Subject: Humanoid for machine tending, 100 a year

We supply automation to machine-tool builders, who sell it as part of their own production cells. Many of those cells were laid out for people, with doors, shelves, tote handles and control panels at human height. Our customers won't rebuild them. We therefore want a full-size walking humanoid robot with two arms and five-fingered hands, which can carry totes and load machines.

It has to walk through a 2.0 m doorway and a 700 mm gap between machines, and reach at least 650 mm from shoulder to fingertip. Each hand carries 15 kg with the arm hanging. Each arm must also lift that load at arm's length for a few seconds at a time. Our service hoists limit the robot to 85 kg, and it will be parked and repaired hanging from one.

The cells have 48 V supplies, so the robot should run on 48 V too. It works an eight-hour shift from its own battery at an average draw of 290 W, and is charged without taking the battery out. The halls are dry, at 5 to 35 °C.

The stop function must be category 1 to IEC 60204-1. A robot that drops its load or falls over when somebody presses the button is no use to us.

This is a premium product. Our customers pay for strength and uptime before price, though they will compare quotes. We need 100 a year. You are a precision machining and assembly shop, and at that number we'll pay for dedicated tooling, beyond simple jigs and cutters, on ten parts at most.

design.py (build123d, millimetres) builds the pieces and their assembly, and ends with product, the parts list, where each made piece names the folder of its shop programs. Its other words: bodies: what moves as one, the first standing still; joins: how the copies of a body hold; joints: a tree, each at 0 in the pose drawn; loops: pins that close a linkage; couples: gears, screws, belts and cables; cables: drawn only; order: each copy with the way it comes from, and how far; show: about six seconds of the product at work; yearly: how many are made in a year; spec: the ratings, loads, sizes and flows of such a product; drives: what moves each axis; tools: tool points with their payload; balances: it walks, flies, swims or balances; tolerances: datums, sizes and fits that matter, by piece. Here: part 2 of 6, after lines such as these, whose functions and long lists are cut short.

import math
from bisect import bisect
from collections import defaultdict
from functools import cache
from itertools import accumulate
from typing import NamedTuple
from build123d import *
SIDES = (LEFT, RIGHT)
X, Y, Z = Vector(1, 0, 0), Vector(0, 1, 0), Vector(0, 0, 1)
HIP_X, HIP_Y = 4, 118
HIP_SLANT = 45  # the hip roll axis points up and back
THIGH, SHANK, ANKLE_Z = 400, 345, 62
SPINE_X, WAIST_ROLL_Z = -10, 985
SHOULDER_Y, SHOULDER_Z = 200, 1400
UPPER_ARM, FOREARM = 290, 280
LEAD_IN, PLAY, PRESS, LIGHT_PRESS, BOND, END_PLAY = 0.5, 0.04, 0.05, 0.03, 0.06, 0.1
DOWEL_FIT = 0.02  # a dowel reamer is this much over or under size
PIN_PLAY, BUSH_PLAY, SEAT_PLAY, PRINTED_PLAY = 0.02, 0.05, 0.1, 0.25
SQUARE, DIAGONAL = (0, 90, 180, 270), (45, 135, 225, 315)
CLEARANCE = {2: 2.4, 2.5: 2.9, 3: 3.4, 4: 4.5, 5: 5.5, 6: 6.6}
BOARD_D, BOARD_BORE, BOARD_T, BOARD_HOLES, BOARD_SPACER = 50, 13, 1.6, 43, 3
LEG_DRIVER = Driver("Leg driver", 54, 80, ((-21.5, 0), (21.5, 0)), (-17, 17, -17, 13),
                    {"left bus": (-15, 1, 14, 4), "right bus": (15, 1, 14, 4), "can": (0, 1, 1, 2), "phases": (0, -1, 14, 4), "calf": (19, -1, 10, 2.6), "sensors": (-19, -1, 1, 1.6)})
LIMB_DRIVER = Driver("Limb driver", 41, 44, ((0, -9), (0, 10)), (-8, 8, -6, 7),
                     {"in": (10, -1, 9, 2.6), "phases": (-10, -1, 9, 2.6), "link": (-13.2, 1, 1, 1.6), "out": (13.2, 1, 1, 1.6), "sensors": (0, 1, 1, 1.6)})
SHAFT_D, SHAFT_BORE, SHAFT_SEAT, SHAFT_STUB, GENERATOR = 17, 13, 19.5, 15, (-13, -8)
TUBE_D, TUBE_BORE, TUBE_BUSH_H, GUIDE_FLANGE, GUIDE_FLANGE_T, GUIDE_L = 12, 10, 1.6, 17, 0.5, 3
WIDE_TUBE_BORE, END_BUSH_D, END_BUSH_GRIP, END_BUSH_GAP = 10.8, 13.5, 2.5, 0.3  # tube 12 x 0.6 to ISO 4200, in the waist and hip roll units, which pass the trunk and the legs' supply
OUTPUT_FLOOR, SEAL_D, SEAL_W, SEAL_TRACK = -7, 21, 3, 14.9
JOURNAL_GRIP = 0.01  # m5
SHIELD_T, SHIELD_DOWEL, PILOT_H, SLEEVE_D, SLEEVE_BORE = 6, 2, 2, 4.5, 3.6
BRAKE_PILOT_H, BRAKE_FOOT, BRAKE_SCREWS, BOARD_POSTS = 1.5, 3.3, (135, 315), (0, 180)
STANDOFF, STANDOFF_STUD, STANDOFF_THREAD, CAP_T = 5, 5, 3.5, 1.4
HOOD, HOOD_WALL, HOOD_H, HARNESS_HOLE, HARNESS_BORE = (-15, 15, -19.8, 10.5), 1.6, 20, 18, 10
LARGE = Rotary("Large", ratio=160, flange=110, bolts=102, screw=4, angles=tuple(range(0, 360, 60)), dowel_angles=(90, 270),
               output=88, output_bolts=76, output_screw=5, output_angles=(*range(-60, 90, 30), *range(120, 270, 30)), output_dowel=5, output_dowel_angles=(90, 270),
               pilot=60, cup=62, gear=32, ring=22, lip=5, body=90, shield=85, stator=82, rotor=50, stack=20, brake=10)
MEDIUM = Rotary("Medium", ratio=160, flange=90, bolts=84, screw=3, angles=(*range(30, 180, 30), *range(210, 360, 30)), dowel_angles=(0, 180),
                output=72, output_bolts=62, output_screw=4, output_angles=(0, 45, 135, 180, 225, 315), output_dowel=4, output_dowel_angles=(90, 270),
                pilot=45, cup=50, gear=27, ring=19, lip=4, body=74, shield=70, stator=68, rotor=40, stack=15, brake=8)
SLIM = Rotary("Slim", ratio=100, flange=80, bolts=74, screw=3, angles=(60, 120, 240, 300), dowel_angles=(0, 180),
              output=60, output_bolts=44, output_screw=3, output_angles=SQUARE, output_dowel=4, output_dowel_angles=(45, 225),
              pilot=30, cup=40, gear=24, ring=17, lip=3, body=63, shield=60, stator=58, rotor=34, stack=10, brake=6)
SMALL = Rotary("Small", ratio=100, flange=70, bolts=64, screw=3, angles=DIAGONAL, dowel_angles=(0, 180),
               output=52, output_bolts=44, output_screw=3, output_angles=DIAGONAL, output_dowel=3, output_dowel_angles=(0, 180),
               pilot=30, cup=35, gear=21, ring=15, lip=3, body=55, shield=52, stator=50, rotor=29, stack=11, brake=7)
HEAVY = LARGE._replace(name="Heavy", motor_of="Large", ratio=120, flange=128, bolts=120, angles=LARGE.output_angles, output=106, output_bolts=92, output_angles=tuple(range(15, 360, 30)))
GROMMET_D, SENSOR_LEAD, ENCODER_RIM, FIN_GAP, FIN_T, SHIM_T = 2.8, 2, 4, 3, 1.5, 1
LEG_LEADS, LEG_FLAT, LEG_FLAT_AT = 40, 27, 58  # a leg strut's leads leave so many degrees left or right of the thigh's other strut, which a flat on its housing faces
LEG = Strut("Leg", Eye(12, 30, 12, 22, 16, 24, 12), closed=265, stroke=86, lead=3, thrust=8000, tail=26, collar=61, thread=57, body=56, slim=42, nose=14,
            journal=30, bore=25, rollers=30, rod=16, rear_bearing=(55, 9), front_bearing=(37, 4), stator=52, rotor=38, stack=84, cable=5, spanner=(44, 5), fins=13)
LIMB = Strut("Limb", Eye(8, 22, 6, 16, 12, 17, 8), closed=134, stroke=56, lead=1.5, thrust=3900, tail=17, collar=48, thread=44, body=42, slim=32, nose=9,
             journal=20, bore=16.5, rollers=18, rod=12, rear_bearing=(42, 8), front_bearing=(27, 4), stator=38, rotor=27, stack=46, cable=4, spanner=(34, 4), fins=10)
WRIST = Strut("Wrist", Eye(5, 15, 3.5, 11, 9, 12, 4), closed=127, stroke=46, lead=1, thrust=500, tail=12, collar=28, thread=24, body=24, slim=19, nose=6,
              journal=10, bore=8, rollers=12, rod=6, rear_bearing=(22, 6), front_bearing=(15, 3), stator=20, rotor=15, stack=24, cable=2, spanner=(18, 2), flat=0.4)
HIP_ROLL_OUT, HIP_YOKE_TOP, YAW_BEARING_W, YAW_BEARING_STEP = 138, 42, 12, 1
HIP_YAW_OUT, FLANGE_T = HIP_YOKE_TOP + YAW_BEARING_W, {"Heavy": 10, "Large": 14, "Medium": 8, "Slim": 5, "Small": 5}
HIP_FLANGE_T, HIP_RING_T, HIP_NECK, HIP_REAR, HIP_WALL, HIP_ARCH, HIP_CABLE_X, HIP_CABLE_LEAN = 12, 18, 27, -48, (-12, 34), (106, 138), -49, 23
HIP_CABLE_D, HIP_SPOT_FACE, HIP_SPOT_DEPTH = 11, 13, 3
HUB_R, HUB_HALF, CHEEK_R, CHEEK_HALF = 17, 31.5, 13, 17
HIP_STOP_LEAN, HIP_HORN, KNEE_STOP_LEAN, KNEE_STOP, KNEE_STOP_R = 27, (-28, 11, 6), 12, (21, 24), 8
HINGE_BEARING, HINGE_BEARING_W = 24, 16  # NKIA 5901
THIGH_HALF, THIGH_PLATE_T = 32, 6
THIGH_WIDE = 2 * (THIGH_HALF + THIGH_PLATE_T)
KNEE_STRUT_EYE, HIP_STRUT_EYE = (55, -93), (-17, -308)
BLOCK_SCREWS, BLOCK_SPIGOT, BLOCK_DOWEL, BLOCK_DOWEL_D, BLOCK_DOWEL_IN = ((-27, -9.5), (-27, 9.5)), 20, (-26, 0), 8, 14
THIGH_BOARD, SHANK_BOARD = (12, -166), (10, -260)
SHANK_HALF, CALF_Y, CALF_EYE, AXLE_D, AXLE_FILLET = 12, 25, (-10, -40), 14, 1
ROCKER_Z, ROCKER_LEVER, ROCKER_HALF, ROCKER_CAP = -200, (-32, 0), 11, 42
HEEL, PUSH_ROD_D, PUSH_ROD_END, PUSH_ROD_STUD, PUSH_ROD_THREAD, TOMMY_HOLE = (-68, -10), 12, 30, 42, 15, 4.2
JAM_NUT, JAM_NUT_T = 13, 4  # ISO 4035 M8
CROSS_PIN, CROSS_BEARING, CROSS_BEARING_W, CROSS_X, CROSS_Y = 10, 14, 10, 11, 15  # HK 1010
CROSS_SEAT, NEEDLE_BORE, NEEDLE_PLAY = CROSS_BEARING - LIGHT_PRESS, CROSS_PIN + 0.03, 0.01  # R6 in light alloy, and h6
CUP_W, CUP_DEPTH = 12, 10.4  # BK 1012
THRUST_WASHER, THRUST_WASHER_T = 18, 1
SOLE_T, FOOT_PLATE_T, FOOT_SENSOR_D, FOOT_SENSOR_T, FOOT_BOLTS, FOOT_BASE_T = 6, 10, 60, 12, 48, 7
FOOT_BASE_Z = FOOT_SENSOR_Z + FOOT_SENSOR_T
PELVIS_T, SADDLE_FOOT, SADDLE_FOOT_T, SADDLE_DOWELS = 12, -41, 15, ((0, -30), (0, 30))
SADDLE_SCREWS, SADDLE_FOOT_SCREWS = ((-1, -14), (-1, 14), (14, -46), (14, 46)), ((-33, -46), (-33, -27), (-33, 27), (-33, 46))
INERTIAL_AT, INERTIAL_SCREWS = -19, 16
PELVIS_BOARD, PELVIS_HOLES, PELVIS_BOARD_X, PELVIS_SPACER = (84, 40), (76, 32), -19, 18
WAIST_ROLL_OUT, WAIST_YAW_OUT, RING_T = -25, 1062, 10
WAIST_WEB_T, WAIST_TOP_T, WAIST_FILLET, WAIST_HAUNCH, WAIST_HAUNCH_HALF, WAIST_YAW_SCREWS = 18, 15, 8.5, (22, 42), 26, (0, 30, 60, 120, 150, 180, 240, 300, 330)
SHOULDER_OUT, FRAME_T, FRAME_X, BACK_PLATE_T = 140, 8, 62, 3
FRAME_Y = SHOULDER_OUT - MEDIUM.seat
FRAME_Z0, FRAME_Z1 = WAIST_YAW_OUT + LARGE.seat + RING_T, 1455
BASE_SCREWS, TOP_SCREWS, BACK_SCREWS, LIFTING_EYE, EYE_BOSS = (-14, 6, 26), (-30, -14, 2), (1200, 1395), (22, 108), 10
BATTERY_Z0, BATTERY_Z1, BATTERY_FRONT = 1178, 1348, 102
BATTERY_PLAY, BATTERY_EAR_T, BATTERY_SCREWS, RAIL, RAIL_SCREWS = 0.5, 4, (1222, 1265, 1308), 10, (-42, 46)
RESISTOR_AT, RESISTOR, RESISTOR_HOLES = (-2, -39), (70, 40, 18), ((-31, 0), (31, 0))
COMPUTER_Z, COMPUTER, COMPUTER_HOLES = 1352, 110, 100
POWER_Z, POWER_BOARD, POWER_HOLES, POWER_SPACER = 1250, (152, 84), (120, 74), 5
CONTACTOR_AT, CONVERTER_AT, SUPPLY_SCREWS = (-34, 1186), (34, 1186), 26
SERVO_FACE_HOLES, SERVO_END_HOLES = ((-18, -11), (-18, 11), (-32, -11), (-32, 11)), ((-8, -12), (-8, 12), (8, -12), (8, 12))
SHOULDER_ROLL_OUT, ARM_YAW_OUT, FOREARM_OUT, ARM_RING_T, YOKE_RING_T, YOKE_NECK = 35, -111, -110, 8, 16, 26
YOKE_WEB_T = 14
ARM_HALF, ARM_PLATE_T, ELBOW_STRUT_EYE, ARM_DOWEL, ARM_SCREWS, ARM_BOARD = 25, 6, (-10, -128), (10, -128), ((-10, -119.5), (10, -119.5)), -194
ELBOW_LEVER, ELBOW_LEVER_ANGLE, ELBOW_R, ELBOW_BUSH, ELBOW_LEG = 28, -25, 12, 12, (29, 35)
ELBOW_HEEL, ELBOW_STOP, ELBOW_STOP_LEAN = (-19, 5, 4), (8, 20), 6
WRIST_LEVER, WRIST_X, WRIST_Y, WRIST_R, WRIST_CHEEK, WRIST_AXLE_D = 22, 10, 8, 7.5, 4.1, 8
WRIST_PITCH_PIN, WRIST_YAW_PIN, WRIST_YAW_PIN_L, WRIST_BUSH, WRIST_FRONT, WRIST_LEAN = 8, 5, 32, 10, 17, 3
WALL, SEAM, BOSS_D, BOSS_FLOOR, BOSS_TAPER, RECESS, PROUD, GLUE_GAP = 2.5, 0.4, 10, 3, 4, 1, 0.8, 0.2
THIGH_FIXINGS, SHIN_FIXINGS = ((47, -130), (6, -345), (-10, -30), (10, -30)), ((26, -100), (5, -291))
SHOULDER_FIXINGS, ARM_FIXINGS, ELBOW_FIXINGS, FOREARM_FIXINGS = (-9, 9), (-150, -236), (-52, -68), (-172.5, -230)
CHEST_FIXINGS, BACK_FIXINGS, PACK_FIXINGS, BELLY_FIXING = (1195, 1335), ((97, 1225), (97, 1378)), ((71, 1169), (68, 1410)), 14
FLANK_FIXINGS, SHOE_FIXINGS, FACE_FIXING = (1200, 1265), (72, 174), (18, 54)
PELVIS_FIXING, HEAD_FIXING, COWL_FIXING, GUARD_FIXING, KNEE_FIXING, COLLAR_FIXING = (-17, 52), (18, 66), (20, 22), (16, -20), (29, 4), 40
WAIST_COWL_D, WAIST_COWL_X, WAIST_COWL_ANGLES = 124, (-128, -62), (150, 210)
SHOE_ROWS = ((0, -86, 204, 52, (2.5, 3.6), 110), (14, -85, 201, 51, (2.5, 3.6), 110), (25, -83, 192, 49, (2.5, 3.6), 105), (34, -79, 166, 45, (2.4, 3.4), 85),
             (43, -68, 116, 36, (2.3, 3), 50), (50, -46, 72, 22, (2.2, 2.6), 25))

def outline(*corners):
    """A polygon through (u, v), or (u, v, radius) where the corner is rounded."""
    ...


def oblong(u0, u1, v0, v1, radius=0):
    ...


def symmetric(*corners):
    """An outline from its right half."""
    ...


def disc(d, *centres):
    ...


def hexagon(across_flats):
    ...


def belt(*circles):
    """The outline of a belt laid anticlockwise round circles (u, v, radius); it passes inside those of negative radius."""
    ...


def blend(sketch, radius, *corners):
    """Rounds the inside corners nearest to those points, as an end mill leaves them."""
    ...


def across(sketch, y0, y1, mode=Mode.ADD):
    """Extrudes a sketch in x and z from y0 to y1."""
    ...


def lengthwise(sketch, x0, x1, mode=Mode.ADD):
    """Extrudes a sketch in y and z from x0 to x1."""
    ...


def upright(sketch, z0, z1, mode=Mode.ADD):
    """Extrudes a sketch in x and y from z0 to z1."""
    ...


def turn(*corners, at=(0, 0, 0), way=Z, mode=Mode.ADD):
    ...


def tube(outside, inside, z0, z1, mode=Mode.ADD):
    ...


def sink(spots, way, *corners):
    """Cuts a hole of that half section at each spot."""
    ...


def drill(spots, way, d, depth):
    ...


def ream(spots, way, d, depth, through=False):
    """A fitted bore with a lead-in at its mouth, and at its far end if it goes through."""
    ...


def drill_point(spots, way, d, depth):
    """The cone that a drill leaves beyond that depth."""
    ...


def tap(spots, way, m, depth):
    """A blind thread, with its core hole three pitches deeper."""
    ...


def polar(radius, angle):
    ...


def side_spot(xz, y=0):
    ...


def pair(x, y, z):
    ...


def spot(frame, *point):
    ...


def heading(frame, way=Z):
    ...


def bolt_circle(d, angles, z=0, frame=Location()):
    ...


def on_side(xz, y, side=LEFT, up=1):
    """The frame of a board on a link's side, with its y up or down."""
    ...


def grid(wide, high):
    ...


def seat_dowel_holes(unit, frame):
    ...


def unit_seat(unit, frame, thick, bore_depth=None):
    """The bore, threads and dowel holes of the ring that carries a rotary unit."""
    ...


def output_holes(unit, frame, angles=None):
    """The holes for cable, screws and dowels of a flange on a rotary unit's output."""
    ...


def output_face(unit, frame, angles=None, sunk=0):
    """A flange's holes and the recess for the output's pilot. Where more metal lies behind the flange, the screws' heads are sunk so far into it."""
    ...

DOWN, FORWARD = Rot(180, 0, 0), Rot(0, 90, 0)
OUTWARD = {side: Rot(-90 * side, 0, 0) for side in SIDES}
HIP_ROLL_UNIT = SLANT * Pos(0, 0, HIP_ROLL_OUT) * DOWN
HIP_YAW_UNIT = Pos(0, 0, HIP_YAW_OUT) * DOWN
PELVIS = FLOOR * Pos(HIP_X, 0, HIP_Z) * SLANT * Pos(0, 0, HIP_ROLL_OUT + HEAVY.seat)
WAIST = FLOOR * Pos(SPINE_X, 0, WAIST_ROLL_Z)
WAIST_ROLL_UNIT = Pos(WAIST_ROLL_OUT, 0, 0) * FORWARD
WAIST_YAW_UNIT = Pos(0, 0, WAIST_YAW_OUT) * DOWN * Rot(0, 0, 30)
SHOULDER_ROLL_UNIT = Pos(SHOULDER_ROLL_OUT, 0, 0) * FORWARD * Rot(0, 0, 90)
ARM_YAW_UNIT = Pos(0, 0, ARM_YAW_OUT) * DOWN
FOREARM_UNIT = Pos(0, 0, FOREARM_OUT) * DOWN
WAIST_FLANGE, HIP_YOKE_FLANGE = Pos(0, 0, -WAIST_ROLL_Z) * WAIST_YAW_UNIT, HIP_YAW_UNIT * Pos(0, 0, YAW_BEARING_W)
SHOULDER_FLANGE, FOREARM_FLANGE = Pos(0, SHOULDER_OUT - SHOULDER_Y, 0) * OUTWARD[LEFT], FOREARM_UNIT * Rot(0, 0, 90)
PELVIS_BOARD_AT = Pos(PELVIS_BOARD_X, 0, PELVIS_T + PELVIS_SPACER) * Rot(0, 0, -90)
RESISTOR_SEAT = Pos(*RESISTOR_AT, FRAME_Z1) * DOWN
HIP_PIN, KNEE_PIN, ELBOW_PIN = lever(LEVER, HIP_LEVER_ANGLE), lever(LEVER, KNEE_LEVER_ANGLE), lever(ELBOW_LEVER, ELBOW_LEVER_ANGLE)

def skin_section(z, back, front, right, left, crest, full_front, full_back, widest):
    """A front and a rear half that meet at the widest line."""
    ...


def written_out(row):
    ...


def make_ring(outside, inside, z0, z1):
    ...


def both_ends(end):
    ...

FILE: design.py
def make_rear_cap(u, hooded=False):
    """It lies on the board's standoffs. Where no shell covers a unit, a hood closes the window, and the harness comes in by a grommet."""
    rim, roof = -u.shield_at - 4.3, -u.tube_end - HOOD_H
    with BuildPart() as cap:
        turn((u.shield + 0.4, rim), (u.body - 0.3, rim), (u.body - 0.3, -u.length, 1), (0, -u.length), (0, CAP_T - u.length), (u.shield + 0.4, CAP_T - u.length))
        if hooded:
            upright(offset(oblong(*HOOD, 1.5), HOOD_WALL, mode=Mode.PRIVATE), roof, -u.length)
            fillet(cap.edges().group_by(Axis.Z)[0], 1.5)
            upright(oblong(*HOOD, 1.5), roof + WALL, -u.tube_end, Mode.SUBTRACT)
            drill([(0, 0, roof)], Z, HARNESS_HOLE, WALL)
        else:
            upright(symmetric((15, -19.8, 1), (15, -6, 4), (6, 7.5, 5)), -u.length, -u.tube_end, Mode.SUBTRACT)  # over the plugs and the wire tube
        drill(bolt_circle(BOARD_HOLES, BOARD_POSTS, -u.length), Z, CLEARANCE[2.5], CAP_T)
    return cap.part


def make_standoff():
    with BuildPart() as standoff:
        upright(hexagon(4.5), 0, STANDOFF)
        upright(disc(2.5), -STANDOFF_STUD, 0)
        drill([(0, 0, STANDOFF)], -Z, 2.5, STANDOFF_THREAD)
    return standoff.part


def make_reducer_ring(u):
    """The flexspline's flange with the outer ring of the crossed roller bearing."""
    with BuildPart() as ring:
        turn((u.output + 0.2, -u.gear), (u.flange, -u.gear), (u.flange, u.ring - u.gear, LEAD_IN), (u.output + 0.2, u.ring - u.gear))
        drill(bolt_circle(u.bolts, u.angles, -u.gear), Z, CLEARANCE[u.screw], u.ring)
        drill(bolt_circle(u.bolts, u.dowel_angles, -u.gear), Z, u.screw + DOWEL_FIT, u.dowel_end + 0.5)
    return ring.part


def make_reducer_output(u):
    """The circular spline with the inner ring of the crossed roller bearing."""
    with BuildPart() as output:
        turn((TUBE_D + 0.1, PILOT_H), (u.pilot - PLAY, PILOT_H, LEAD_IN), (u.pilot - PLAY, 0), (u.output, 0), (u.output, 2 - u.gear), (u.cup, 2 - u.gear), (u.cup, OUTPUT_FLOOR),
             (SEAL_D, OUTPUT_FLOOR, 0.3), (SEAL_D, OUTPUT_FLOOR + SEAL_W), (TUBE_D + 0.1, OUTPUT_FLOOR + SEAL_W))
        drill(bolt_circle(u.output_bolts, u.output_angles), -Z, u.output_screw, 3 * u.output_screw)
        drill(bolt_circle(u.output_bolts, u.output_dowel_angles), -Z, u.output_dowel - DOWEL_FIT, u.output_dowel)
    return output.part


def make_brake(u):
    """Two screws of its own hold it on the end shield; its tapped posts carry the driver board."""
    with BuildPart() as brake:
        turn((38, -u.brake_at), (u.brake_d - PLAY, -u.brake_at, 0.3), (u.brake_d - PLAY, -u.brake_end), (25, -u.brake_end), (25, -u.brake_at - 3), (38, -u.brake_at - 3))
        upright(disc(5, *[polar(BOARD_HOLES / 2, angle) for angle in BOARD_POSTS]), -u.board_at, -u.brake_end)
        drill(bolt_circle(BOARD_HOLES, BOARD_POSTS, -u.board_at), Z, 2.5, STANDOFF_STUD)
        drill(bolt_circle(BOARD_HOLES, BRAKE_SCREWS, -u.brake_at), -Z, 2.7, BRAKE_FOOT)
        drill(bolt_circle(BOARD_HOLES, BRAKE_SCREWS, -u.brake_end), Z, 4.8, u.brake - BRAKE_FOOT)
        upright(oblong(-2.5, 2.5, u.stator / 2 - 5.8, u.stator), -u.brake_end, -u.brake_at, Mode.SUBTRACT)
    return brake.part


def make_yaw_bearing_ring(outer):
    """A second crossed roller bearing under the hip yaw reducer. It takes over half of the leg's tilting moment, and the unit's screws pass through its rings."""
    u = MEDIUM
    with BuildPart() as ring:
        if outer:
            turn((u.output + 0.2, 0), (u.flange, 0), (u.flange, YAW_BEARING_W - YAW_BEARING_STEP, LEAD_IN), (u.output + 0.2, YAW_BEARING_W - YAW_BEARING_STEP))
            drill(bolt_circle(u.bolts, u.angles), Z, CLEARANCE[u.screw], YAW_BEARING_W)
        else:
            turn((u.pilot, 0, LEAD_IN), (u.output, 0), (u.output, YAW_BEARING_W), (u.pilot, YAW_BEARING_W, LEAD_IN))
            drill(bolt_circle(u.output_bolts, u.output_angles), Z, CLEARANCE[u.output_screw], YAW_BEARING_W)
            drill(bolt_circle(u.output_bolts, u.output_dowel_angles), Z, u.output_dowel + DOWEL_FIT, u.output_dowel + 0.5)
            drill(bolt_circle(u.output_bolts, u.output_dowel_angles, YAW_BEARING_W), -Z, u.output_dowel - DOWEL_FIT, u.output_dowel)
    return ring.part


def make_yaw_spacer():
    """It is faced to the measured step of its reducer, so that the two bearings don't strain each other."""
    u, step = MEDIUM, MEDIUM.gear - MEDIUM.ring
    with BuildPart() as spacer:
        turn((u.output + 2, -step), (u.flange, -step), (u.flange, 0, 0.3), (u.output + 2, 0, LEAD_IN))
        drill(bolt_circle(u.bolts, u.angles), -Z, CLEARANCE[u.screw], step)
    return spacer.part


# ---------------------------------------------------------------- Strut

def make_strut_housing(s):
    """The nose bearing floats in a short seat at the end of a relieved bore. The phase leads leave from the room behind the stator, and cooling fins lie round it.
    A thigh's two struts swing toward each other at both ends of their strokes, and pass flat by flat."""
    rear, relief, taper, last_fin = s.tail + 3.2, s.bearing_at - 0.5, s.motor_end + 2, s.motor + s.fins * (FIN_GAP + FIN_T)
    seat, seat_at = s.front_bearing[0] + PIN_PLAY, s.nut_end - s.front_bearing[1] - 1
    with BuildPart() as housing:
        turn((s.thread, rear), (s.collar, rear, LEAD_IN), (s.collar, last_fin), (s.body, last_fin + 2), (s.body, taper), (s.slim, taper + (s.body - s.slim) / 2),
             (s.slim, s.end, 2), (s.rod + 2, s.end, LEAD_IN), (s.rod + 2, s.nut_end + 1), (seat, s.nut_end + 1), (seat, seat_at), (seat + 0.6, seat_at - 1), (seat + 0.6, s.motor_end, LEAD_IN),
             (s.stator, s.motor_end), (s.stator, s.shoulder, 0.3), (s.rear_bearing[0], s.shoulder), (s.rear_bearing[0], relief, LEAD_IN), (s.thread, relief))
        for z in s.grooves:
            tube(s.collar + 1, s.body, z, z + FIN_GAP, Mode.SUBTRACT)
        if s is LEG:
            for side in SIDES:
                upright(Rot(0, 0, side * LEG_LEADS) * oblong(LEG_FLAT, s.collar, -s.collar, s.collar), LEG_FLAT_AT, s.end, Mode.SUBTRACT)
        drill([(s.collar / 2, 0, s.leads)], -X, s.cable + 0.6, 6)  # the leads are potted in it
    return housing.part


def make_strut_cap(s):
    """It screws into the housing and clamps the thrust bearing's outer ring."""
    skirt, inside = s.rear_bearing[0] - 0.2, s.rear_bearing[0] - 3
    with BuildPart() as cap:
        turn((s.eye.thread, s.tail), (s.collar, s.tail, LEAD_IN), (s.collar, s.tail + 3), (s.thread - 1.5, s.tail + 3), (s.thread - 1.5, s.tail + 5), (s.thread, s.tail + 5),
             (s.thread, s.bearing_at - 3.5, 0.6), (skirt, s.bearing_at - 3.5), (skirt, s.bearing_at), (inside, s.bearing_at), (inside, s.floor), (s.eye.thread, s.floor))
        drill(bolt_circle(2 * s.outlet, (0, 180), s.tail), Z, GROMMET_D, s.eye.thread)  # for the sensor leads
        circle, pin = s.spanner
        for cut in (drill, drill_point):
            cut(bolt_circle(circle, (90, 270), s.tail), Z, pin + 0.2, pin + 0.5)  # for a pin spanner
    return cap.part


def make_screw_nut(s):
    """The long nut of the inverted roller screw, which is also the motor's shaft."""
    front, seat = s.nut_end - s.front_bearing[1], s.journal + JOURNAL_GRIP
    with BuildPart() as nut:
        turn((s.bore, s.nut_at), (s.journal, s.nut_at), (s.journal, s.bearing_at), (seat, s.bearing_at + LEAD_IN), (seat, s.shoulder), (s.journal + 1.5, s.shoulder),
             (s.journal + 1.5, front), (seat, front), (seat, s.nut_end), (s.bore, s.nut_end))
    return nut.part


def make_screw_rod(s):
    """The screw with its cage of ten rollers, measured from the centre of its rod end."""
    rear = s.nut_at - s.closed
    with BuildPart() as rod:
        turn((0, rear), (s.bore - 0.1, rear), (s.bore - 0.1, rear + s.rollers), (s.rod - PLAY, rear + s.rollers), (s.rod - PLAY, -s.eye.neck), (0, -s.eye.neck))
        drill([(0, 0, -s.eye.neck)], -Z, s.eye.thread, s.eye.thread + 3)
        if s.flat:
            upright(oblong((s.rod - PLAY) / 2 - s.flat, s.rod, -s.rod, s.rod), rear + s.rollers, 0, Mode.SUBTRACT)
    return rod.part


def make_rod_bush(s):
    """Where both eyes of a strut swivel, a flat keeps the rod from turning with the nut."""
    with BuildPart() as bush:
        tube(s.rod + 2 + LIGHT_PRESS, s.rod, s.nut_end + 1, s.end)
        if s.flat:
            upright(disc(s.rod + 1) & oblong(s.rod / 2 - s.flat, s.rod, -s.rod, s.rod), s.nut_end + 1, s.end)
    return bush.part


def eye_bore(eye, d):
    """The mouths of a limb eye clear the ankle axle's fillet."""
    half, mouth = eye.wide / 2, AXLE_FILLET if eye is LIMB.eye else 0.3
    sink([(0, 0, 0)], Y, *both_ends([(d, half - mouth), (d + 2 * mouth, half), (0, half)]))


def make_ball(eye):
    with BuildPart() as ball:
        Sphere(eye.ball / 2, rotation=(90, 0, 0))
        across(disc(2 * eye.ball), -eye.wide / 2, eye.wide / 2, Mode.INTERSECT)
        eye_bore(eye, eye.pin)
    return ball.part


def make_rod_end(eye, neck, collar, bushed=False, shim=0):
    """A rod end whose stud points down; a wide collar is a load cell."""
    face = shim - neck
    with BuildPart() as end:
        across(belt((0, 0, eye.outside / 2), (0, face + eye.thread / 2, eye.thread / 2 - 0.5)), -eye.ring / 2, eye.ring / 2)
        turn((0, face + 3), (collar, face + 3), (collar, face), (eye.thread, face), (eye.thread, -neck - eye.thread), (0, -neck - eye.thread))
        if bushed:
            across(disc(eye.pin + 3), -eye.wide / 2, eye.wide / 2)
            eye_bore(eye, eye.pin + BUSH_PLAY)
        else:
            Sphere(eye.ball / 2 + 0.05, rotation=(90, 0, 0), mode=Mode.SUBTRACT)
    return end.part


def make_load_cell(s):
    return mirror(make_rod_end(s.eye, s.tail, s.eye.cell, s is not WRIST, SHIM_T), Plane.XY)


def make_shim(eye):
    """It is thicker than half a turn of the stud."""
    return make_ring(2 * eye.thread, eye.thread + SEAT_PLAY, 0, SHIM_T)


def make_grommet(s):
    return make_ring(GROMMET_D - BOND, SENSOR_LEAD, 0, s.eye.thread + 0.5)


def make_lock_nut(s):
    return make_ring(1.2 * s.journal + 1.5, s.journal, s.nut_at + 2, s.bearing_at)


def make_encoder_ring(s):
    return make_ring(s.journal + 2 * ENCODER_RIM, s.journal + BOND, s.nut_at, s.nut_at + 2)


def make_encoder_head(s):
    return make_ring(s.journal + 2 * ENCODER_RIM, s.eye.thread + 2, s.floor, s.floor + 2.2)


# ---------------------------------------------------------------- Motors

def make_stator(unit, z):
    return make_ring(unit.stator - BOND, unit.rotor + 0.8, z, z + unit.stack)


def make_rotor(unit, seat, z):
    return make_ring(unit.rotor, seat + BOND, z, z + unit.stack)


def make_wave_generator(u):
    return make_ring(u.cup - 0.4, SHAFT_STUB, *GENERATOR)


def make_brake_disc(u):
    """Its hub keeps the fixed bearing's inner ring against the shaft's shoulder."""
    with BuildPart() as brake_disc:
        tube(37, SHAFT_STUB, -u.brake_at - 2.8, -u.brake_at - 0.3)
        tube(SHAFT_SEAT, SHAFT_STUB, -u.brake_at - 0.3, -u.bearing_end)
    return brake_disc.part


def make_wire_tube(u):
    """It turns with the output, shields the harness from the rotor and carries the output encoder's ring. A wide one has a thin wall, and stands out at both ends for its bushes."""
    if u.wide:
        return make_ring(TUBE_D, WIDE_TUBE_BORE, *u.wide_tube_ends)
    return make_ring(TUBE_D, TUBE_BORE, -u.tube_end, PILOT_H)


def make_tube_bush():
    """It rounds the mouth of a wire tube."""
    with BuildPart() as bush:
        turn((TUBE_BORE - 1, -4), (TUBE_BORE + PRESS, -4), (TUBE_BORE + PRESS, 0), (TUBE_D - 0.2, 0), (TUBE_D - 0.2, TUBE_BUSH_H), (TUBE_BORE - 1, TUBE_BUSH_H))
        fillet(bush.edges().filter_by(GeomType.CIRCLE).group_by(Axis.Z)[-1].sort_by(SortBy.RADIUS)[0], 1.2)
    return bush.part


def make_end_bush():
    """It is pushed on over the end of a wide wire tube, and rounds its mouth without narrowing it."""
    with BuildPart() as bush:
        turn((TUBE_D - PRESS, -END_BUSH_GRIP, 0.3), (END_BUSH_D, -END_BUSH_GRIP), (END_BUSH_D, TUBE_BUSH_H), (WIDE_TUBE_BORE, TUBE_BUSH_H), (WIDE_TUBE_BORE, 0), (TUBE_D - PRESS, 0))
        fillet(bush.edges().filter_by(GeomType.CIRCLE).group_by(Axis.Z)[-1].sort_by(SortBy.RADIUS)[0], 1.2)
    return bush.part


def make_tube_guide():
    """A plain bearing in the driver board. It keeps the wire tube clear of the rotor shaft, and its magnet ring true to the sensor."""
    bore, end = TUBE_D + SEAT_PLAY, GUIDE_L - GUIDE_FLANGE_T
    with BuildPart() as guide:
        turn((bore, -GUIDE_FLANGE_T, 0.3), (GUIDE_FLANGE, -GUIDE_FLANGE_T), (GUIDE_FLANGE, 0), (BOARD_BORE - BOND, 0), (BOARD_BORE - BOND, end), (bore, end))
    return guide.part


# ---------------------------------------------------------------- Pelvis, waist and torso frame

def pelvis_board_holes(z):
    return [spot(PELVIS_BOARD_AT, *at, z) for at in grid(*PELVIS_HOLES)]


def make_pelvis_plate():
    """It lies square to the hip roll axes, with x up its slope."""
    with BuildPart() as plate:
        r = HEAVY.collar / 2
        upright(belt((0, -HIP_Y, r), (50, 0, -42), (0, HIP_Y, r), (-146, 0, -100)), 0, PELVIS_T)
        for side in SIDES:
            unit_seat(HEAVY, Pos(0, side * HIP_Y, -HEAVY.seat) * DOWN, PELVIS_T)
            drill([(INERTIAL_AT, side * INERTIAL_SCREWS, 0), (PELVIS_FIXING[0], side * PELVIS_FIXING[1], 0)], Z, 3, PELVIS_T)
        drill(pelvis_board_holes(-PELVIS_SPACER), -Z, 3, PELVIS_T)
        drill([(*at, 0) for at in SADDLE_SCREWS + SADDLE_FOOT_SCREWS], Z, CLEARANCE[6], PELVIS_T)
        ream([(*at, 0) for at in SADDLE_DOWELS], Z, 6 + DOWEL_FIT, PELVIS_T, through=True)
    return plate.part


def make_waist_saddle():
    """It carries the waist roll unit, and its slanted foot lies across the whole waist of the pelvis plate."""
    face, r, plate = WAIST_ROLL_OUT - LARGE.seat, LARGE.collar / 2, WAIST.inverse() * PELVIS
    half = HIP_Y - HEAVY.flange / 2 - 1
    with BuildPart() as saddle:
        toe, sole, heel, top = (spot(plate, x, 0, z) for x, z in ((SADDLE_FOOT, 0), (SADDLE_FOOT, -SADDLE_FOOT_T), (-14, -SADDLE_FOOT_T), (60, 0)))
        across(outline((face, top.Z), (top.X, top.Z), (toe.X, toe.Z), (sole.X, sole.Z), (heel.X, heel.Z, 20), (face, heel.Z, 8)), -half, half)
        lengthwise(blend(disc(2 * r) + oblong(-half, half, -r - 2, 0), 12, (half, -21), (-half, -21)), face - RING_T, face)
        ream([(face, 0, 0)], -X, LARGE.body, RING_T)
        drill([(face - RING_T, 0, 0)], -X, LARGE.body + 1, 56)
        for hole in bolt_circle(LARGE.bolts, LARGE.angles, -LARGE.seat, WAIST_ROLL_UNIT):
            (drill if hole.Z > 0 else tap)([hole], -X, LARGE.screw, RING_T)
        seat_dowel_holes(LARGE, WAIST_ROLL_UNIT)
        drill(bolt_circle(LARGE.bolts, WAIST_COWL_ANGLES, -LARGE.seat, WAIST_ROLL_UNIT), -X, 3, RING_T)
        tap([spot(plate, *at, 0) for at in SADDLE_SCREWS], -heading(plate), 6, 14)
        drill([spot(plate, *at, 0) for at in SADDLE_FOOT_SCREWS], -heading(plate), 6, SADDLE_FOOT_T)
        ream([spot(plate, *at, 0) for at in SADDLE_DOWELS], -heading(plate), 6 - DOWEL_FIT, 11)
    return saddle.part


def make_waist_bracket():
    """The upper body stands on its web, which runs into the top plate by fillets and, in front, a haunch."""
    top, r, back, (reach, foot) = WAIST_YAW_OUT - WAIST_ROLL_Z, LARGE.output / 2, WAIST_ROLL_OUT, WAIST_HAUNCH
    under, front = top - WAIST_TOP_T, back + WAIST_WEB_T
    with BuildPart() as bracket:
        across(outline((back, -r), (front, -r), (front, under, WAIST_FILLET), (r, under), (r, top), (-r, top), (-r, under), (back, under, WAIST_FILLET)), -r, r)
        across(outline((back, 0), (front, 0), (front, foot, WAIST_FILLET), (reach, under, WAIST_FILLET), (r, under), (r, top), (back, top)), -WAIST_HAUNCH_HALF, WAIST_HAUNCH_HALF)
        upright(blend(disc(2 * r) + oblong(back, 0, -r, r), 10.5, (back, 36), (back, -36)), -r, top, Mode.INTERSECT)
        lengthwise(disc(2 * r) + oblong(-r, r, 0, top), -r, r, Mode.INTERSECT)
        output_face(LARGE, WAIST_ROLL_UNIT, sunk=12)
        output_face(LARGE, WAIST_FLANGE, WAIST_YAW_SCREWS, sunk=WAIST_FILLET)
        # the trunk cable's way
        drill([(0, 0, top)], -Z, TUBE_D + 1, top)
        drill([(back, 0, 0)], X, 20, WAIST_WEB_T)
    return bracket.part

def frame_screws(xs, z):
    return [(x, side * (FRAME_Y - FRAME_T / 2), z) for side in SIDES for x in xs]


def make_base_plate():
    z, r = FRAME_Z0 - RING_T, LARGE.collar / 2
    with BuildPart() as plate:
        upright(outline((-22, -FRAME_Y, 3), (34, -FRAME_Y, 3), (FRAME_X, -30, 10), (FRAME_X, 30, 10), (34, FRAME_Y, 3), (-22, FRAME_Y, 3), (-r, 28, 30), (-r, -28, 30)), z, FRAME_Z0)
        unit_seat(LARGE, WAIST_YAW_UNIT, RING_T)
        drill(frame_screws(BASE_SCREWS, z), Z, CLEARANCE[4], RING_T)
        for side in SIDES:
            upright(oblong(-14, 26, side * 64, side * 92, 9), z, FRAME_Z0, Mode.SUBTRACT)
            tap([(FRAME_X, side * BELLY_FIXING, z + RING_T / 2)], -X, 3, 7)
    return plate.part


def make_side_plate():
    """Drawn on the left side; it is the same on the right, where its other face is outward."""
    y0, y, r = FRAME_Y - FRAME_T, FRAME_Y - FRAME_T / 2, 9
    with BuildPart() as plate:
        across(outline((-22, FRAME_Z0), (34, FRAME_Z0), (FRAME_X, 1175, 20), (FRAME_X, 1410, 20), (36, FRAME_Z1), (-38, FRAME_Z1), (-FRAME_X, 1410, 20), (-FRAME_X, 1185, 20)), y0, FRAME_Y)
        for window in (((-46, 1216, r), (34, 1216, r), (-46, 1304, r)), ((46, 1226, r), (46, 1314, r), (-34, 1314, r)), ((-12, 1134, r), (22, 1134, r), (36, 1184, r), (-32, 1184, r))):
            across(outline(*window), y0, FRAME_Y, Mode.SUBTRACT)
        for side in SIDES:
            unit_seat(MEDIUM, Pos(0, y + side * (SHOULDER_OUT - y), SHOULDER_Z) * OUTWARD[side], FRAME_T)
        drill([(0, y0, z) for z in FLANK_FIXINGS], Y, 3, FRAME_T)
        drill([(x, y0, BATTERY_Z0 - RAIL / 2) for x in RAIL_SCREWS], Y, CLEARANCE[5], FRAME_T)
        tap([(FRAME_X, y, z) for z in BATTERY_SCREWS], -X, 4, 9)
        tap([(x, y, FRAME_Z0) for x in BASE_SCREWS], Z, 4, 12)
        tap([(x, y, FRAME_Z1) for x in TOP_SCREWS], -Z, 4, 10)
        tap([(-FRAME_X, y, z) for z in BACK_SCREWS], X, 4, 9)
        tap([(FRAME_X, y, z) for z in CHEST_FIXINGS], -X, 3, 7)
    return plate.part


def make_battery_rail():
    """The battery slides in on two of them, over the ramp at the front."""
    with BuildPart() as rail:
        across(outline((-54, -RAIL), (58, -RAIL), (58, -2), (52, 0), (-54, 0)), 0, RAIL)
        drill([(x, 0, -RAIL / 2) for x in RAIL_SCREWS], Y, 5, RAIL)
    return rail.part


def make_top_plate():
    """It is also the brake resistor's heat sink."""
    with BuildPart() as plate:
        upright(oblong(-40, 37, -122, 122, 14), FRAME_Z1, FRAME_Z1 + FRAME_T)
        drill([(0, 0, FRAME_Z1)], Z, 28, FRAME_T)
        drill(frame_screws(TOP_SCREWS, FRAME_Z1), Z, CLEARANCE[4], FRAME_T)
        drill([(*at, FRAME_Z1) for at in SERVO_FACE_HOLES], Z, CLEARANCE[2.5], FRAME_T)
        drill([spot(RESISTOR_SEAT, *at, 0) for at in RESISTOR_HOLES], Z, 3, FRAME_T)
        for side in SIDES:
            upright(oblong(-24, 20, side * 62, side * 90, 9), FRAME_Z1, FRAME_Z1 + FRAME_T, Mode.SUBTRACT)
            upright(disc(25, (LIFTING_EYE[0], side * LIFTING_EYE[1])), FRAME_Z1, FRAME_Z1 + FRAME_T + EYE_BOSS)
            drill([(LIFTING_EYE[0], side * LIFTING_EYE[1], FRAME_Z1)], Z, 10, FRAME_T + EYE_BOSS)
            drill([(0, side * COLLAR_FIXING, FRAME_Z1)], Z, 3, FRAME_T)
    return plate.part


def back_spots(y, z, wide, high):
    """A rectangle of four holes, or a row of two, on the rear face of the back plate."""
    return sorted({(-FRAME_X - BACK_PLATE_T, y + a * wide / 2, z + b * high / 2) for a in SIDES for b in SIDES})


def make_back_plate():
    x = -FRAME_X - BACK_PLATE_T
    with BuildPart() as plate:
        lengthwise(symmetric((75, 1162, 8), (FRAME_Y, 1190, 8), (FRAME_Y, 1403, 5), (85, 1418, 8)), x, -FRAME_X)
        for side in SIDES:
            lengthwise(oblong(side * 68, side * 94, 1245, 1366, 9), x, -FRAME_X, Mode.SUBTRACT)
        drill([at for z in BACK_SCREWS for at in back_spots(0, z, 2 * FRAME_Y - FRAME_T, 0)], X, CLEARANCE[4], BACK_PLATE_T)
        threads = back_spots(0, COMPUTER_Z, COMPUTER_HOLES, COMPUTER_HOLES) + back_spots(0, POWER_Z, *POWER_HOLES)
        threads += back_spots(*CONTACTOR_AT, 2 * SUPPLY_SCREWS, 0) + back_spots(*CONVERTER_AT, 2 * SUPPLY_SCREWS, 0)
        drill(threads + [at for y, z in BACK_FIXINGS + PACK_FIXINGS for at in back_spots(0, z, 2 * y, 0)], X, 3, BACK_PLATE_T)
    return plate.part


# ---------------------------------------------------------------- Leg frames

def hip_cable_way(z):
    """The place of the leaning cable hole in the hip bracket's arch at that height."""
    return Vector(HIP_CABLE_X + (z - HIP_ARCH[1]) * math.tan(math.radians(HIP_CABLE_LEAN)), 0, z)


def make_hip_bracket():
    """From the slanted roll unit's output to a wall round the back of the yaw unit; the thigh's shells swing under its arch.
    The two screws in the arch are driven through the yaw unit's bore before that unit goes in."""
    z0, t, r, (crest, foot), (under, top) = HIP_YAW_OUT + MEDIUM.seat, HIP_FLANGE_T, MEDIUM.collar / 2, HIP_WALL, HIP_ARCH
    z1, face = z0 + HIP_RING_T, HIP_ROLL_OUT / math.cos(math.radians(HIP_SLANT))
    back, down = face * (1 - t / HIP_ROLL_OUT), (hip_cable_way(z0) - hip_cable_way(top)).normalized()
    mouth = hip_cable_way(top) + down * HIP_SPOT_DEPTH
    with BuildPart() as bracket:
        upright(blend(disc(2 * r) + oblong(HIP_REAR, 0, -HIP_NECK, HIP_NECK), 8.5, (-38, HIP_NECK), (-38, -HIP_NECK)), z0, top)
        across(outline((r, z1), (foot, z1, 20), (crest, top), (r, top)), -r, r, Mode.SUBTRACT)
        across(outline((-r, z0), (-r, top), (top - face, top), (under - face, under), (under - 8 - back, under - 8), (under - back, under, 8.5), (HIP_REAR, under, 5.5), (HIP_REAR, z0)), -HIP_NECK, HIP_NECK)
        extrude(HIP_ROLL_UNIT * blend(disc(HEAVY.output) + oblong(0, 56, -HIP_NECK, HIP_NECK), 8.5, (45, HIP_NECK), (45, -HIP_NECK)), t, dir=heading(HIP_ROLL_UNIT))
        split(bisect_by=Plane.XY.offset(top), keep=Keep.BOTTOM)
        upright(disc(MEDIUM.body + 1), z1, top, Mode.SUBTRACT)
        unit_seat(MEDIUM, HIP_YAW_UNIT, HIP_RING_T)
        output_face(HEAVY, HIP_ROLL_UNIT, sunk=47)
        drill([HIP_ROLL_UNIT.position], heading(HIP_ROLL_UNIT), HEAVY.cable_hole, HIP_FLANGE_T)
        # the cable hole starts on a spot face
        drill([mouth], -down, HIP_SPOT_FACE, 2 * HIP_SPOT_DEPTH)
        drill([mouth], down, HIP_CABLE_D, top - z0)
    return bracket.part


def hinge_hub(pin_at):
    """The bearing seats of a hip or knee, and the bore of its lever pin."""
    drill([(0, -HUB_HALF, 0)], Y, 20, 2 * HUB_HALF)
    for side in SIDES:
        ream([(0, side * HUB_HALF, 0)], -side * Y, HINGE_BEARING - LIGHT_PRESS, HINGE_BEARING_W)
    ream([side_spot(pin_at, -CHEEK_HALF)], Y, LEG.eye.pin - DOWEL_FIT, 2 * CHEEK_HALF, through=True)


def make_hip_yoke():
    """Just past each end of the hip's range the thigh plates meet two wedges under the flange: with their front edges, or with their horns."""
    top, under, spigot = HIP_YOKE_TOP, HIP_YOKE_TOP - FLANGE_T["Medium"], MEDIUM.pilot - PLAY
    lean = math.radians(HIP_STOP_LEAN)
    tip = HUB_R / math.cos(lean)
    with BuildPart() as yoke:
        turn((0, under), (MEDIUM.output + 2, under), (MEDIUM.output + 2, top), (spigot, top), (spigot, top + PILOT_H, LEAD_IN), (0, top + PILOT_H))
        across(oblong(-HUB_R, HUB_R, 0, under) + disc(2 * HUB_R), -HUB_HALF, HUB_HALF)
        across(symmetric((0, tip), (HUB_R, tip + HUB_R * math.tan(lean)), (HUB_R, under)), -THIGH_WIDE / 2, THIGH_WIDE / 2)
        across(blend(belt((0, 0, HUB_R), (*HIP_PIN, CHEEK_R)) + oblong(-HUB_R, HUB_R, 0, under), 8.5, (-HUB_R, 7)), -CHEEK_HALF, CHEEK_HALF)
        lengthwise(oblong(-LEG.eye.slot, LEG.eye.slot, -60, 0), -60, 60, Mode.SUBTRACT)
        hinge_hub(HIP_PIN)
        output_holes(MEDIUM, HIP_YOKE_FLANGE)
        lengthwise(oblong(-10, 10, 16, under, 4.5), -HUB_R, HUB_R, Mode.SUBTRACT)  # cable window
        tap(pair(HUB_R, *COWL_FIXING), -X, 3, 7)
    return yoke.part


def thigh_blocks():
    return [Pos(side_spot(KNEE_STRUT_EYE)), Pos(side_spot(HIP_STRUT_EYE)) * Rot(0, 180, 0)]


def make_thigh_plate():
    t, r = THIGH_PLATE_T, 5.5
    horn = belt((0, 0, HUB_R), HIP_HORN)  # the hip's rear stop
    with BuildPart() as plate:
        across(blend(belt((0, 0, HUB_R), (*HIP_STRUT_EYE, 15), (0, -THIGH, HUB_R), (*KNEE_STRUT_EYE, 15), (78, -12, -55)) + horn, 8.5, (-HUB_R, -8)), 0, t)
        for window in (((-8, -62, r), (20, -62, r), (20, -112, r), (14, -146, r), (-10, -146, r)), ((-12, -188, r), (39, -188, r), (32, -222, r), (-14, -222, r)),
                       ((-15, -234, r), (29, -234, r), (19, -284, r), (-18, -284, r))):
            across(outline(*window), 0, t, Mode.SUBTRACT)
        ream([(0, 0, 0), (0, 0, -THIGH)], Y, LEG.eye.pin - DOWEL_FIT, t, through=True)
        ream([block.position for block in thigh_blocks()], Y, BLOCK_SPIGOT, t, through=True)
        ream([spot(block, *side_spot(BLOCK_DOWEL)) for block in thigh_blocks()], Y, BLOCK_DOWEL_D - DOWEL_FIT, t, through=True)
        drill([spot(block, x, 0, z) for block in thigh_blocks() for x, z in BLOCK_SCREWS], Y, CLEARANCE[5], t)
        drill([side_spot(at) for at in THIGH_FIXINGS], Y, 3, t)
        drill(LEG_DRIVER.screws(on_side(THIGH_BOARD, 0)), Y, 2.5, t)
    return plate.part


def make_thigh_block():
    """It spaces the thigh plates and is the clevis of a strut's rear eye. On each side the bonded spigot and a dowel carry the thigh's twist."""
    end = THIGH_HALF + 4
    with BuildPart() as block:
        across(outline((-34, -15, 4), (14, -15, 12), (14, 15, 12), (-34, 15, 4)), -THIGH_HALF, THIGH_HALF)
        turn((0, -end), (BLOCK_SPIGOT - PLAY, -end, LEAD_IN), (BLOCK_SPIGOT - PLAY, end, LEAD_IN), (0, end), way=Y)
        upright(oblong(-18.5, 30, -LEG.eye.slot, LEG.eye.slot, 6.5), -20, 20, Mode.SUBTRACT)
        ream([(0, -end, 0)], Y, LEG.eye.pin - LIGHT_PRESS, 2 * end, through=True)
        for side in SIDES:
            tap([side_spot(at, side * THIGH_HALF) for at in BLOCK_SCREWS], -side * Y, 5, 12)
            ream([side_spot(BLOCK_DOWEL, side * THIGH_HALF)], -side * Y, BLOCK_DOWEL_D - DOWEL_FIT, BLOCK_DOWEL_IN + 0.5)
    return block.part


def make_shank():
    """Just past the straight knee two lugs meet the thigh plates' front edges."""
    fork, slot = CROSS_Y + END_PLAY + CROSS_BEARING_W, CROSS_Y + END_PLAY
    lean = Rot(0, 0, -KNEE_STOP_LEAN)
    with BuildPart() as shank:
        across(outline((-HUB_R, 0), (-HUB_R, -18, 10), (-22, -30, 10), (-22, -51, 9), (14, -51, 9), (14, -172, 12), (-14, -186, 12), (-14, -215, 20), (-12, 32 - SHANK), (12, 32 - SHANK),
                       (38, -170, 60), (38, -20, 10), (14, 0)), -SHANK_HALF, SHANK_HALF)
        across(belt((0, 0, HUB_R), (26, -22, 12), (*KNEE_PIN, CHEEK_R)), -CHEEK_HALF, CHEEK_HALF)
        across(lean * blend(disc(2 * HUB_R) + belt((0, 0, KNEE_STOP_R), (*KNEE_STOP, KNEE_STOP_R)), 5.5, (16, 6), (4, 16)), -HUB_HALF, HUB_HALF)
        across(lean * (disc(2 * KNEE_STOP_R, KNEE_STOP) & oblong(HUB_R, 40, 0, 40)), -THIGH_WIDE / 2, THIGH_WIDE / 2)
        across(belt((0, -SHANK, 12), (0, 32 - SHANK, 12)), -fork, fork)
        lengthwise(oblong(-LEG.eye.slot, LEG.eye.slot, -2, 80, 6.5), -60, 60, Mode.SUBTRACT)
        lengthwise(oblong(-slot, slot, -SHANK - 30, 28 - SHANK, 6.5), -60, 60, Mode.SUBTRACT)
        for side in SIDES:
            for pocket in (oblong(19, 33, -90, -48, 5.5), oblong(19, 33, -172, -110, 5.5)):
                across(pocket, side * 3, side * SHANK_HALF, Mode.SUBTRACT)
        hinge_hub(KNEE_PIN)
        ream([side_spot(CALF_EYE, -SHANK_HALF), (0, -SHANK_HALF, ROCKER_Z)], Y, AXLE_D, 2 * SHANK_HALF, through=True)
        ream([(0, -fork, -SHANK)], Y, CROSS_SEAT, 2 * fork, through=True)
        drill([side_spot(at, -SHANK_HALF) for at in SHIN_FIXINGS], Y, 3, 2 * SHANK_HALF)
        drill(LIMB_DRIVER.screws(on_side(SHANK_BOARD, -SHANK_HALF, up=-1)), Y, 2.5, 2 * SHANK_HALF)
        drill([side_spot(KNEE_FIXING, -CHEEK_HALF)], Y, 3, 2 * CHEEK_HALF)
    return shank.part


def make_rocker():
    with BuildPart() as rocker:
        across(belt((0, 0, 10.5), (*ROCKER_LEVER, 11), (*HEEL, 8)), -ROCKER_HALF, ROCKER_HALF)
        upright(oblong(-100, -10, -LIMB.eye.slot, LIMB.eye.slot, 5.5), -30, 30, Mode.SUBTRACT)
        ream([(0, -ROCKER_HALF, 0)], Y, CROSS_SEAT, 2 * ROCKER_HALF, through=True)
        ream([side_spot(at, -ROCKER_HALF) for at in (ROCKER_LEVER, HEEL)], Y, LIMB.eye.pin - DOWEL_FIT, 2 * ROCKER_HALF, through=True)
    return rocker.part


def make_rocker_axle():
    shoulder, end = CALF_Y - ROCKER_HALF - END_PLAY, CALF_Y + ROCKER_HALF + END_PLAY
    with BuildPart() as axle:
        turn((0, 0), (AXLE_D + PRESS, 0), (AXLE_D + PRESS, shoulder, 0.3), (CROSS_PIN - NEEDLE_PLAY, shoulder), (CROSS_PIN - NEEDLE_PLAY, end, 0.3), (0, end))
        tap([(0, 0, end)], -Z, 5, 10)
        mirror(about=Plane.XY)
    return axle.part


def make_rocker_cap():
    with BuildPart() as cap:
        turn((CLEARANCE[5], 0), (20, 0), (20, 3), (ROCKER_CAP, 3), (ROCKER_CAP, 7, 2), (11, 7), (11, 4), (CLEARANCE[5], 4))
    return cap.part


def make_push_rod():
    """It is held by a tommy bar while the jam nuts lock its eyes in line and at their distance."""
    half = (SHANK + ROCKER_Z) / 2 - PUSH_ROD_END
    with BuildPart() as rod:
        turn(*both_ends([(PUSH_ROD_D, half, LEAD_IN), (0, half)]))
        for end in SIDES:
            tap([(0, 0, end * half)], -end * Z, LIMB.eye.thread, PUSH_ROD_THREAD)
        drill([(-PUSH_ROD_D, 0, 0)], X, TOMMY_HOLE, 2 * PUSH_ROD_D)
    return rod.part


def make_push_rod_end():
    """Its long stud has the sizes of ISO 12240-4."""
    with BuildPart() as end:
        add(make_rod_end(LIMB.eye, LIMB.eye.neck, LIMB.eye.thread + 1))
        upright(disc(LIMB.eye.thread), -PUSH_ROD_STUD, -LIMB.eye.neck)
    return end.part


def make_jam_nut():
    with BuildPart() as nut:
        upright(hexagon(JAM_NUT) - disc(LIMB.eye.thread), 0, JAM_NUT_T)
    return nut.part


def make_cross(half_x, half_y, half_z, bore_x, bore_y):
    """The block of a universal joint."""
    with BuildPart() as cross:
        across(oblong(-half_x, half_x, -half_z, half_z, half_z / 3), -half_y, half_y)
        ream([(-half_x, 0, 0)], X, bore_x, 2 * half_x, through=True)
        ream([(0, -half_y, 0)], Y, bore_y, 2 * half_y, through=True)
    return cross.part


def make_ankle_cross():
    """One pin goes through it, and two stand in its sides. A thrust washer lies on each of its four faces."""
    return make_cross(CROSS_X - THRUST_WASHER_T, CROSS_Y - THRUST_WASHER_T, CROSS_X, CROSS_PIN - LIGHT_PRESS, CROSS_PIN - LIGHT_PRESS)


def make_needle_cup():
    """Its closed end keeps a short pin in the ankle cross."""
    with BuildPart() as cup:
        upright(disc(CROSS_BEARING), 0, CUP_W)
        drill([(0, 0, 0)], Z, NEEDLE_BORE, CUP_DEPTH)
    return cup.part


def make_wrist_cross():
    """The pitch pin goes through it, and the yaw pin through both."""
    return make_cross(WRIST_X, WRIST_Y, 6.5, WRIST_YAW_PIN + BUSH_PLAY, WRIST_PITCH_PIN)


def make_wrist_pin():
    half = WRIST_Y + WRIST_CHEEK
    with BuildPart() as pin:
        turn(*both_ends([(WRIST_PITCH_PIN - PIN_PLAY, half, 0.3), (0, half)]))
        drill([(-WRIST_PITCH_PIN, 0, 0)], X, WRIST_YAW_PIN + END_PLAY, 2 * WRIST_PITCH_PIN)
    return pin.part


def make_foot_bracket():
    top, inner = FOOT_BASE_Z + FOOT_BASE_T, CROSS_X + END_PLAY
    outer = inner + CROSS_BEARING_W
    with BuildPart() as bracket:
        upright(blend(disc(FOOT_SENSOR_D) + oblong(-36, 0, -10, 10), 6.5, (-28, 10), (-28, -10)), FOOT_BASE_Z, top)
        across(outline((outer, FOOT_BASE_Z), (outer, 10), (-outer, 10), (-outer, -15, 6.5), (-44, -15, 12), (HEEL[0] + 8, HEEL[1] + 11, 8), (HEEL[0] - 11, HEEL[1] + 11, 10),
                       (HEEL[0] - 11, HEEL[1] - 10, 9), (-36, FOOT_BASE_Z)), -10, 10)
        across(oblong(-inner, inner, -18, 20), -10, 10, Mode.SUBTRACT)
        ream([(outer, 0, 0)], -X, CROSS_SEAT, 2 * outer)
        ream([side_spot(HEEL, -10)], Y, AXLE_D, 20, through=True)
        drill(bolt_circle(FOOT_BOLTS, DIAGONAL, top), -Z, CLEARANCE[5], FOOT_BASE_T)
    return bracket.part


def make_foot_sensor():
    with BuildPart() as sensor:
        upright(disc(FOOT_SENSOR_D), 0, FOOT_SENSOR_T)
        drill(bolt_circle(FOOT_BOLTS, SQUARE + DIAGONAL), Z, 5, FOOT_SENSOR_T)
    return sensor.part


def make_foot_plate():
    with BuildPart() as plate:
        upright(belt((-44, 0, 30), (40, 0, 42), (130, 0, 44), (166, 0, 28), (130, 0, 44), (40, 0, 42)), 0, FOOT_PLATE_T)
        upright(oblong(92, 160, -18, 18, 16), 0, FOOT_PLATE_T, Mode.SUBTRACT)
        sink(bolt_circle(FOOT_BOLTS, SQUARE), Z, (0, 0), (11.2, 0), (CLEARANCE[5], 2.85), (CLEARANCE[5], FOOT_PLATE_T), (0, FOOT_PLATE_T))
        drill([(x, 0, 0) for x in SHOE_FIXINGS], Z, CLEARANCE[3], FOOT_PLATE_T)
    return plate.part


def make_sole():
    with BuildPart() as sole:
        extrude(Face(skin_section(*written_out(SHOE_ROWS[0]))), SOLE_T, dir=Z)
        drill(bolt_circle(FOOT_BOLTS, SQUARE) + [(x, 0, 0) for x in SHOE_FIXINGS], Z, 13, SOLE_T)  # under the screws of sensor and shoe
    return sole.part


# ---------------------------------------------------------------- Arm frames

def make_shoulder_bracket():
    """Drawn for the left shoulder; on the right it lies upside down."""
    face, ring, web = SHOULDER_OUT - SHOULDER_Y, SHOULDER_ROLL_OUT - MEDIUM.seat, 35
    with BuildPart() as bracket:
        across(disc(MEDIUM.output) & oblong(-40, 40, -web, web), face, face + FLANGE_T["Medium"])
        lengthwise(belt((0, 0, MEDIUM.collar / 2), (face + 9, web + 10, -10), (face + 2, web - 2, 2), (face + 2, 2 - web, 2), (face + 9, -web - 10, -10)), ring - RING_T, ring)
        unit_seat(MEDIUM, SHOULDER_ROLL_UNIT, RING_T)
        output_face(MEDIUM, SHOULDER_FLANGE)
        across(belt((0, 0, 7), (-13, 0, 7)), face, face + 14, Mode.SUBTRACT)  # the harness leaves behind the ring
    return bracket.part


def make_shoulder_yoke():
    """Its web swells round the lower output screws and runs into the ring by a gusset on each side of the yaw unit."""
    z, r, back = ARM_YAW_OUT + SLIM.seat, SLIM.collar / 2, SHOULDER_ROLL_OUT
    front, swell, top = back + FLANGE_T["Medium"], back + YOKE_WEB_T, z + YOKE_RING_T
    with BuildPart() as yoke:
        lengthwise(belt((0, 0, MEDIUM.output / 2), (-YOKE_NECK - 30, -44, -30), (2 - YOKE_NECK, z + 4, 2), (YOKE_NECK - 2, z + 4, 2), (YOKE_NECK + 30, -44, -30)), 0, swell)
        upright(symmetric((17, -r, 12), (29, -YOKE_NECK, 8.5), (front, -YOKE_NECK), (front, YOKE_NECK), (29, YOKE_NECK, 8.5), (17, r, 12)), z, -44)
        across(outline((front, 40), (back, 40), (back, -52, 12), (-4, top, 20), (-front, top), (-front, z), (front, z), (front, -72, 8.5), (swell, -54), (swell, -14), (front, 12, 20)),
               -r, r, Mode.INTERSECT)
        output_face(MEDIUM, SHOULDER_ROLL_UNIT)
        drill([(front, 0, 0)], X, TUBE_D + 1, swell - front)
        drill(bolt_circle(MEDIUM.output_bolts, MEDIUM.output_angles, front - back, SHOULDER_ROLL_UNIT), X, 8.2, swell - front)
        unit_seat(SLIM, ARM_YAW_UNIT, YOKE_RING_T, SLIM.length - SLIM.seat)
        for side in SIDES:
            tap([(side * front, y, z + ARM_RING_T / 2) for y in SHOULDER_FIXINGS], -side * X, 3, 6.5)
    return yoke.part


def make_arm_head():
    """It joins the arm plates to the yaw unit, and is the clevis of the elbow strut's rear eye."""
    under = ARM_YAW_OUT - FLANGE_T["Slim"]
    with BuildPart() as head:
        upright(symmetric((18, -ARM_HALF), (27, -10, 5), (27, 10, 5), (18, ARM_HALF)), under, ARM_YAW_OUT)
        for side in SIDES:
            for way in SIDES:
                upright(oblong(way * 3.5, way * 18, side * LIMB.eye.slot, side * ARM_HALF), -138, under)
            tap([side_spot(at, side * ARM_HALF) for at in ARM_SCREWS], -side * Y, 4, 11.5)
        ream([side_spot(at, -ARM_HALF) for at in (ELBOW_STRUT_EYE, ARM_DOWEL)], Y, LIMB.eye.pin - LIGHT_PRESS, 2 * ARM_HALF, through=True)
        output_face(SLIM, ARM_YAW_UNIT)
    return head.part


def make_arm_plate():
    t = ARM_PLATE_T
    with BuildPart() as plate:
        across(belt((14, -117, 4), (-14, -117, 4), (-8, -134, 10), (0, -UPPER_ARM, ELBOW_R), (8, -134, 10)), 0, t)
        ream([side_spot(ELBOW_STRUT_EYE), side_spot(ARM_DOWEL)], Y, LIMB.eye.pin + DOWEL_FIT, t, through=True)
        ream([(0, 0, -UPPER_ARM)], Y, LIMB.eye.pin - DOWEL_FIT, t, through=True)
        drill([side_spot(at) for at in ARM_SCREWS], Y, CLEARANCE[4], t)
        drill([(0, 0, z) for z in ARM_FIXINGS], Y, 3, t)
        drill(LIMB_DRIVER.screws(on_side((0, ARM_BOARD), 0, up=-1)), Y, 2.5, t)
    return plate.part


def make_elbow_link():
    """The elbow's hub and lever, and the cage of the forearm roll unit.
    Just past the straight arm two lugs meet the arm plates' rear edges, so that a sinking forearm can't take the lever over dead centre."""
    z, half, (inner, outer) = FOREARM_OUT + SMALL.seat, ARM_HALF - 1 - END_PLAY, ELBOW_LEG
    lean, wide, (low, high) = Rot(0, 0, ELBOW_STOP_LEAN), ARM_HALF + ARM_PLATE_T, ELBOW_STOP
    with BuildPart() as link:
        upright(disc(SMALL.collar), z, z + ARM_RING_T)
        lengthwise(symmetric((outer, z + ARM_RING_T), (outer, -36, 4), (half, -36, 5.5), (half, 0)), -ELBOW_R, ELBOW_R)
        across(blend(belt((0, 0, ELBOW_R), (*ELBOW_PIN, 8), ELBOW_HEEL) + oblong(-ELBOW_R, 0, -17, 0), 8.5, (-ELBOW_R, -5)), -wide, wide)
        for side in SIDES:
            across(lean * oblong(-40, 40, high, 40), side * ROCKER_HALF, side * wide, Mode.SUBTRACT)
            across(lean * (disc(60) - oblong(-40, -ELBOW_R, low, 40, 2)), side * half, side * wide, Mode.SUBTRACT)  # it leaves the lug
        lengthwise(symmetric((inner, z + ARM_RING_T, 4.5), (inner, -43.5, 4.5), (10, -43.5, 4), (10, -18, 5.5)), -ELBOW_R, ELBOW_R, Mode.SUBTRACT)
        lengthwise(oblong(-LIMB.eye.slot, LIMB.eye.slot, -ELBOW_R, 60, 5.5), -40, 40, Mode.SUBTRACT)
        unit_seat(SMALL, FOREARM_UNIT, ARM_RING_T, ARM_RING_T + 5)
        ream([(0, -half, 0)], Y, ELBOW_BUSH - LIGHT_PRESS, 2 * half, through=True)
        ream([side_spot(ELBOW_PIN, -ROCKER_HALF)], Y, LIMB.eye.pin - DOWEL_FIT, 2 * ROCKER_HALF, through=True)
        for side in SIDES:
            drill([(0, side * outer, at) for at in ELBOW_FIXINGS], -side * Y, 3, outer - inner)
        tap(pair(-ELBOW_R, *GUARD_FIXING), X, 3, 7)
    return link.part


def make_elbow_bush():
    with BuildPart() as bush:
        turn((LIMB.eye.pin + BUSH_PLAY, 1), (18, 1), (18, 0), (ELBOW_BUSH, 0), (ELBOW_BUSH, -12), (LIMB.eye.pin + BUSH_PLAY, -12))
    return bush.part
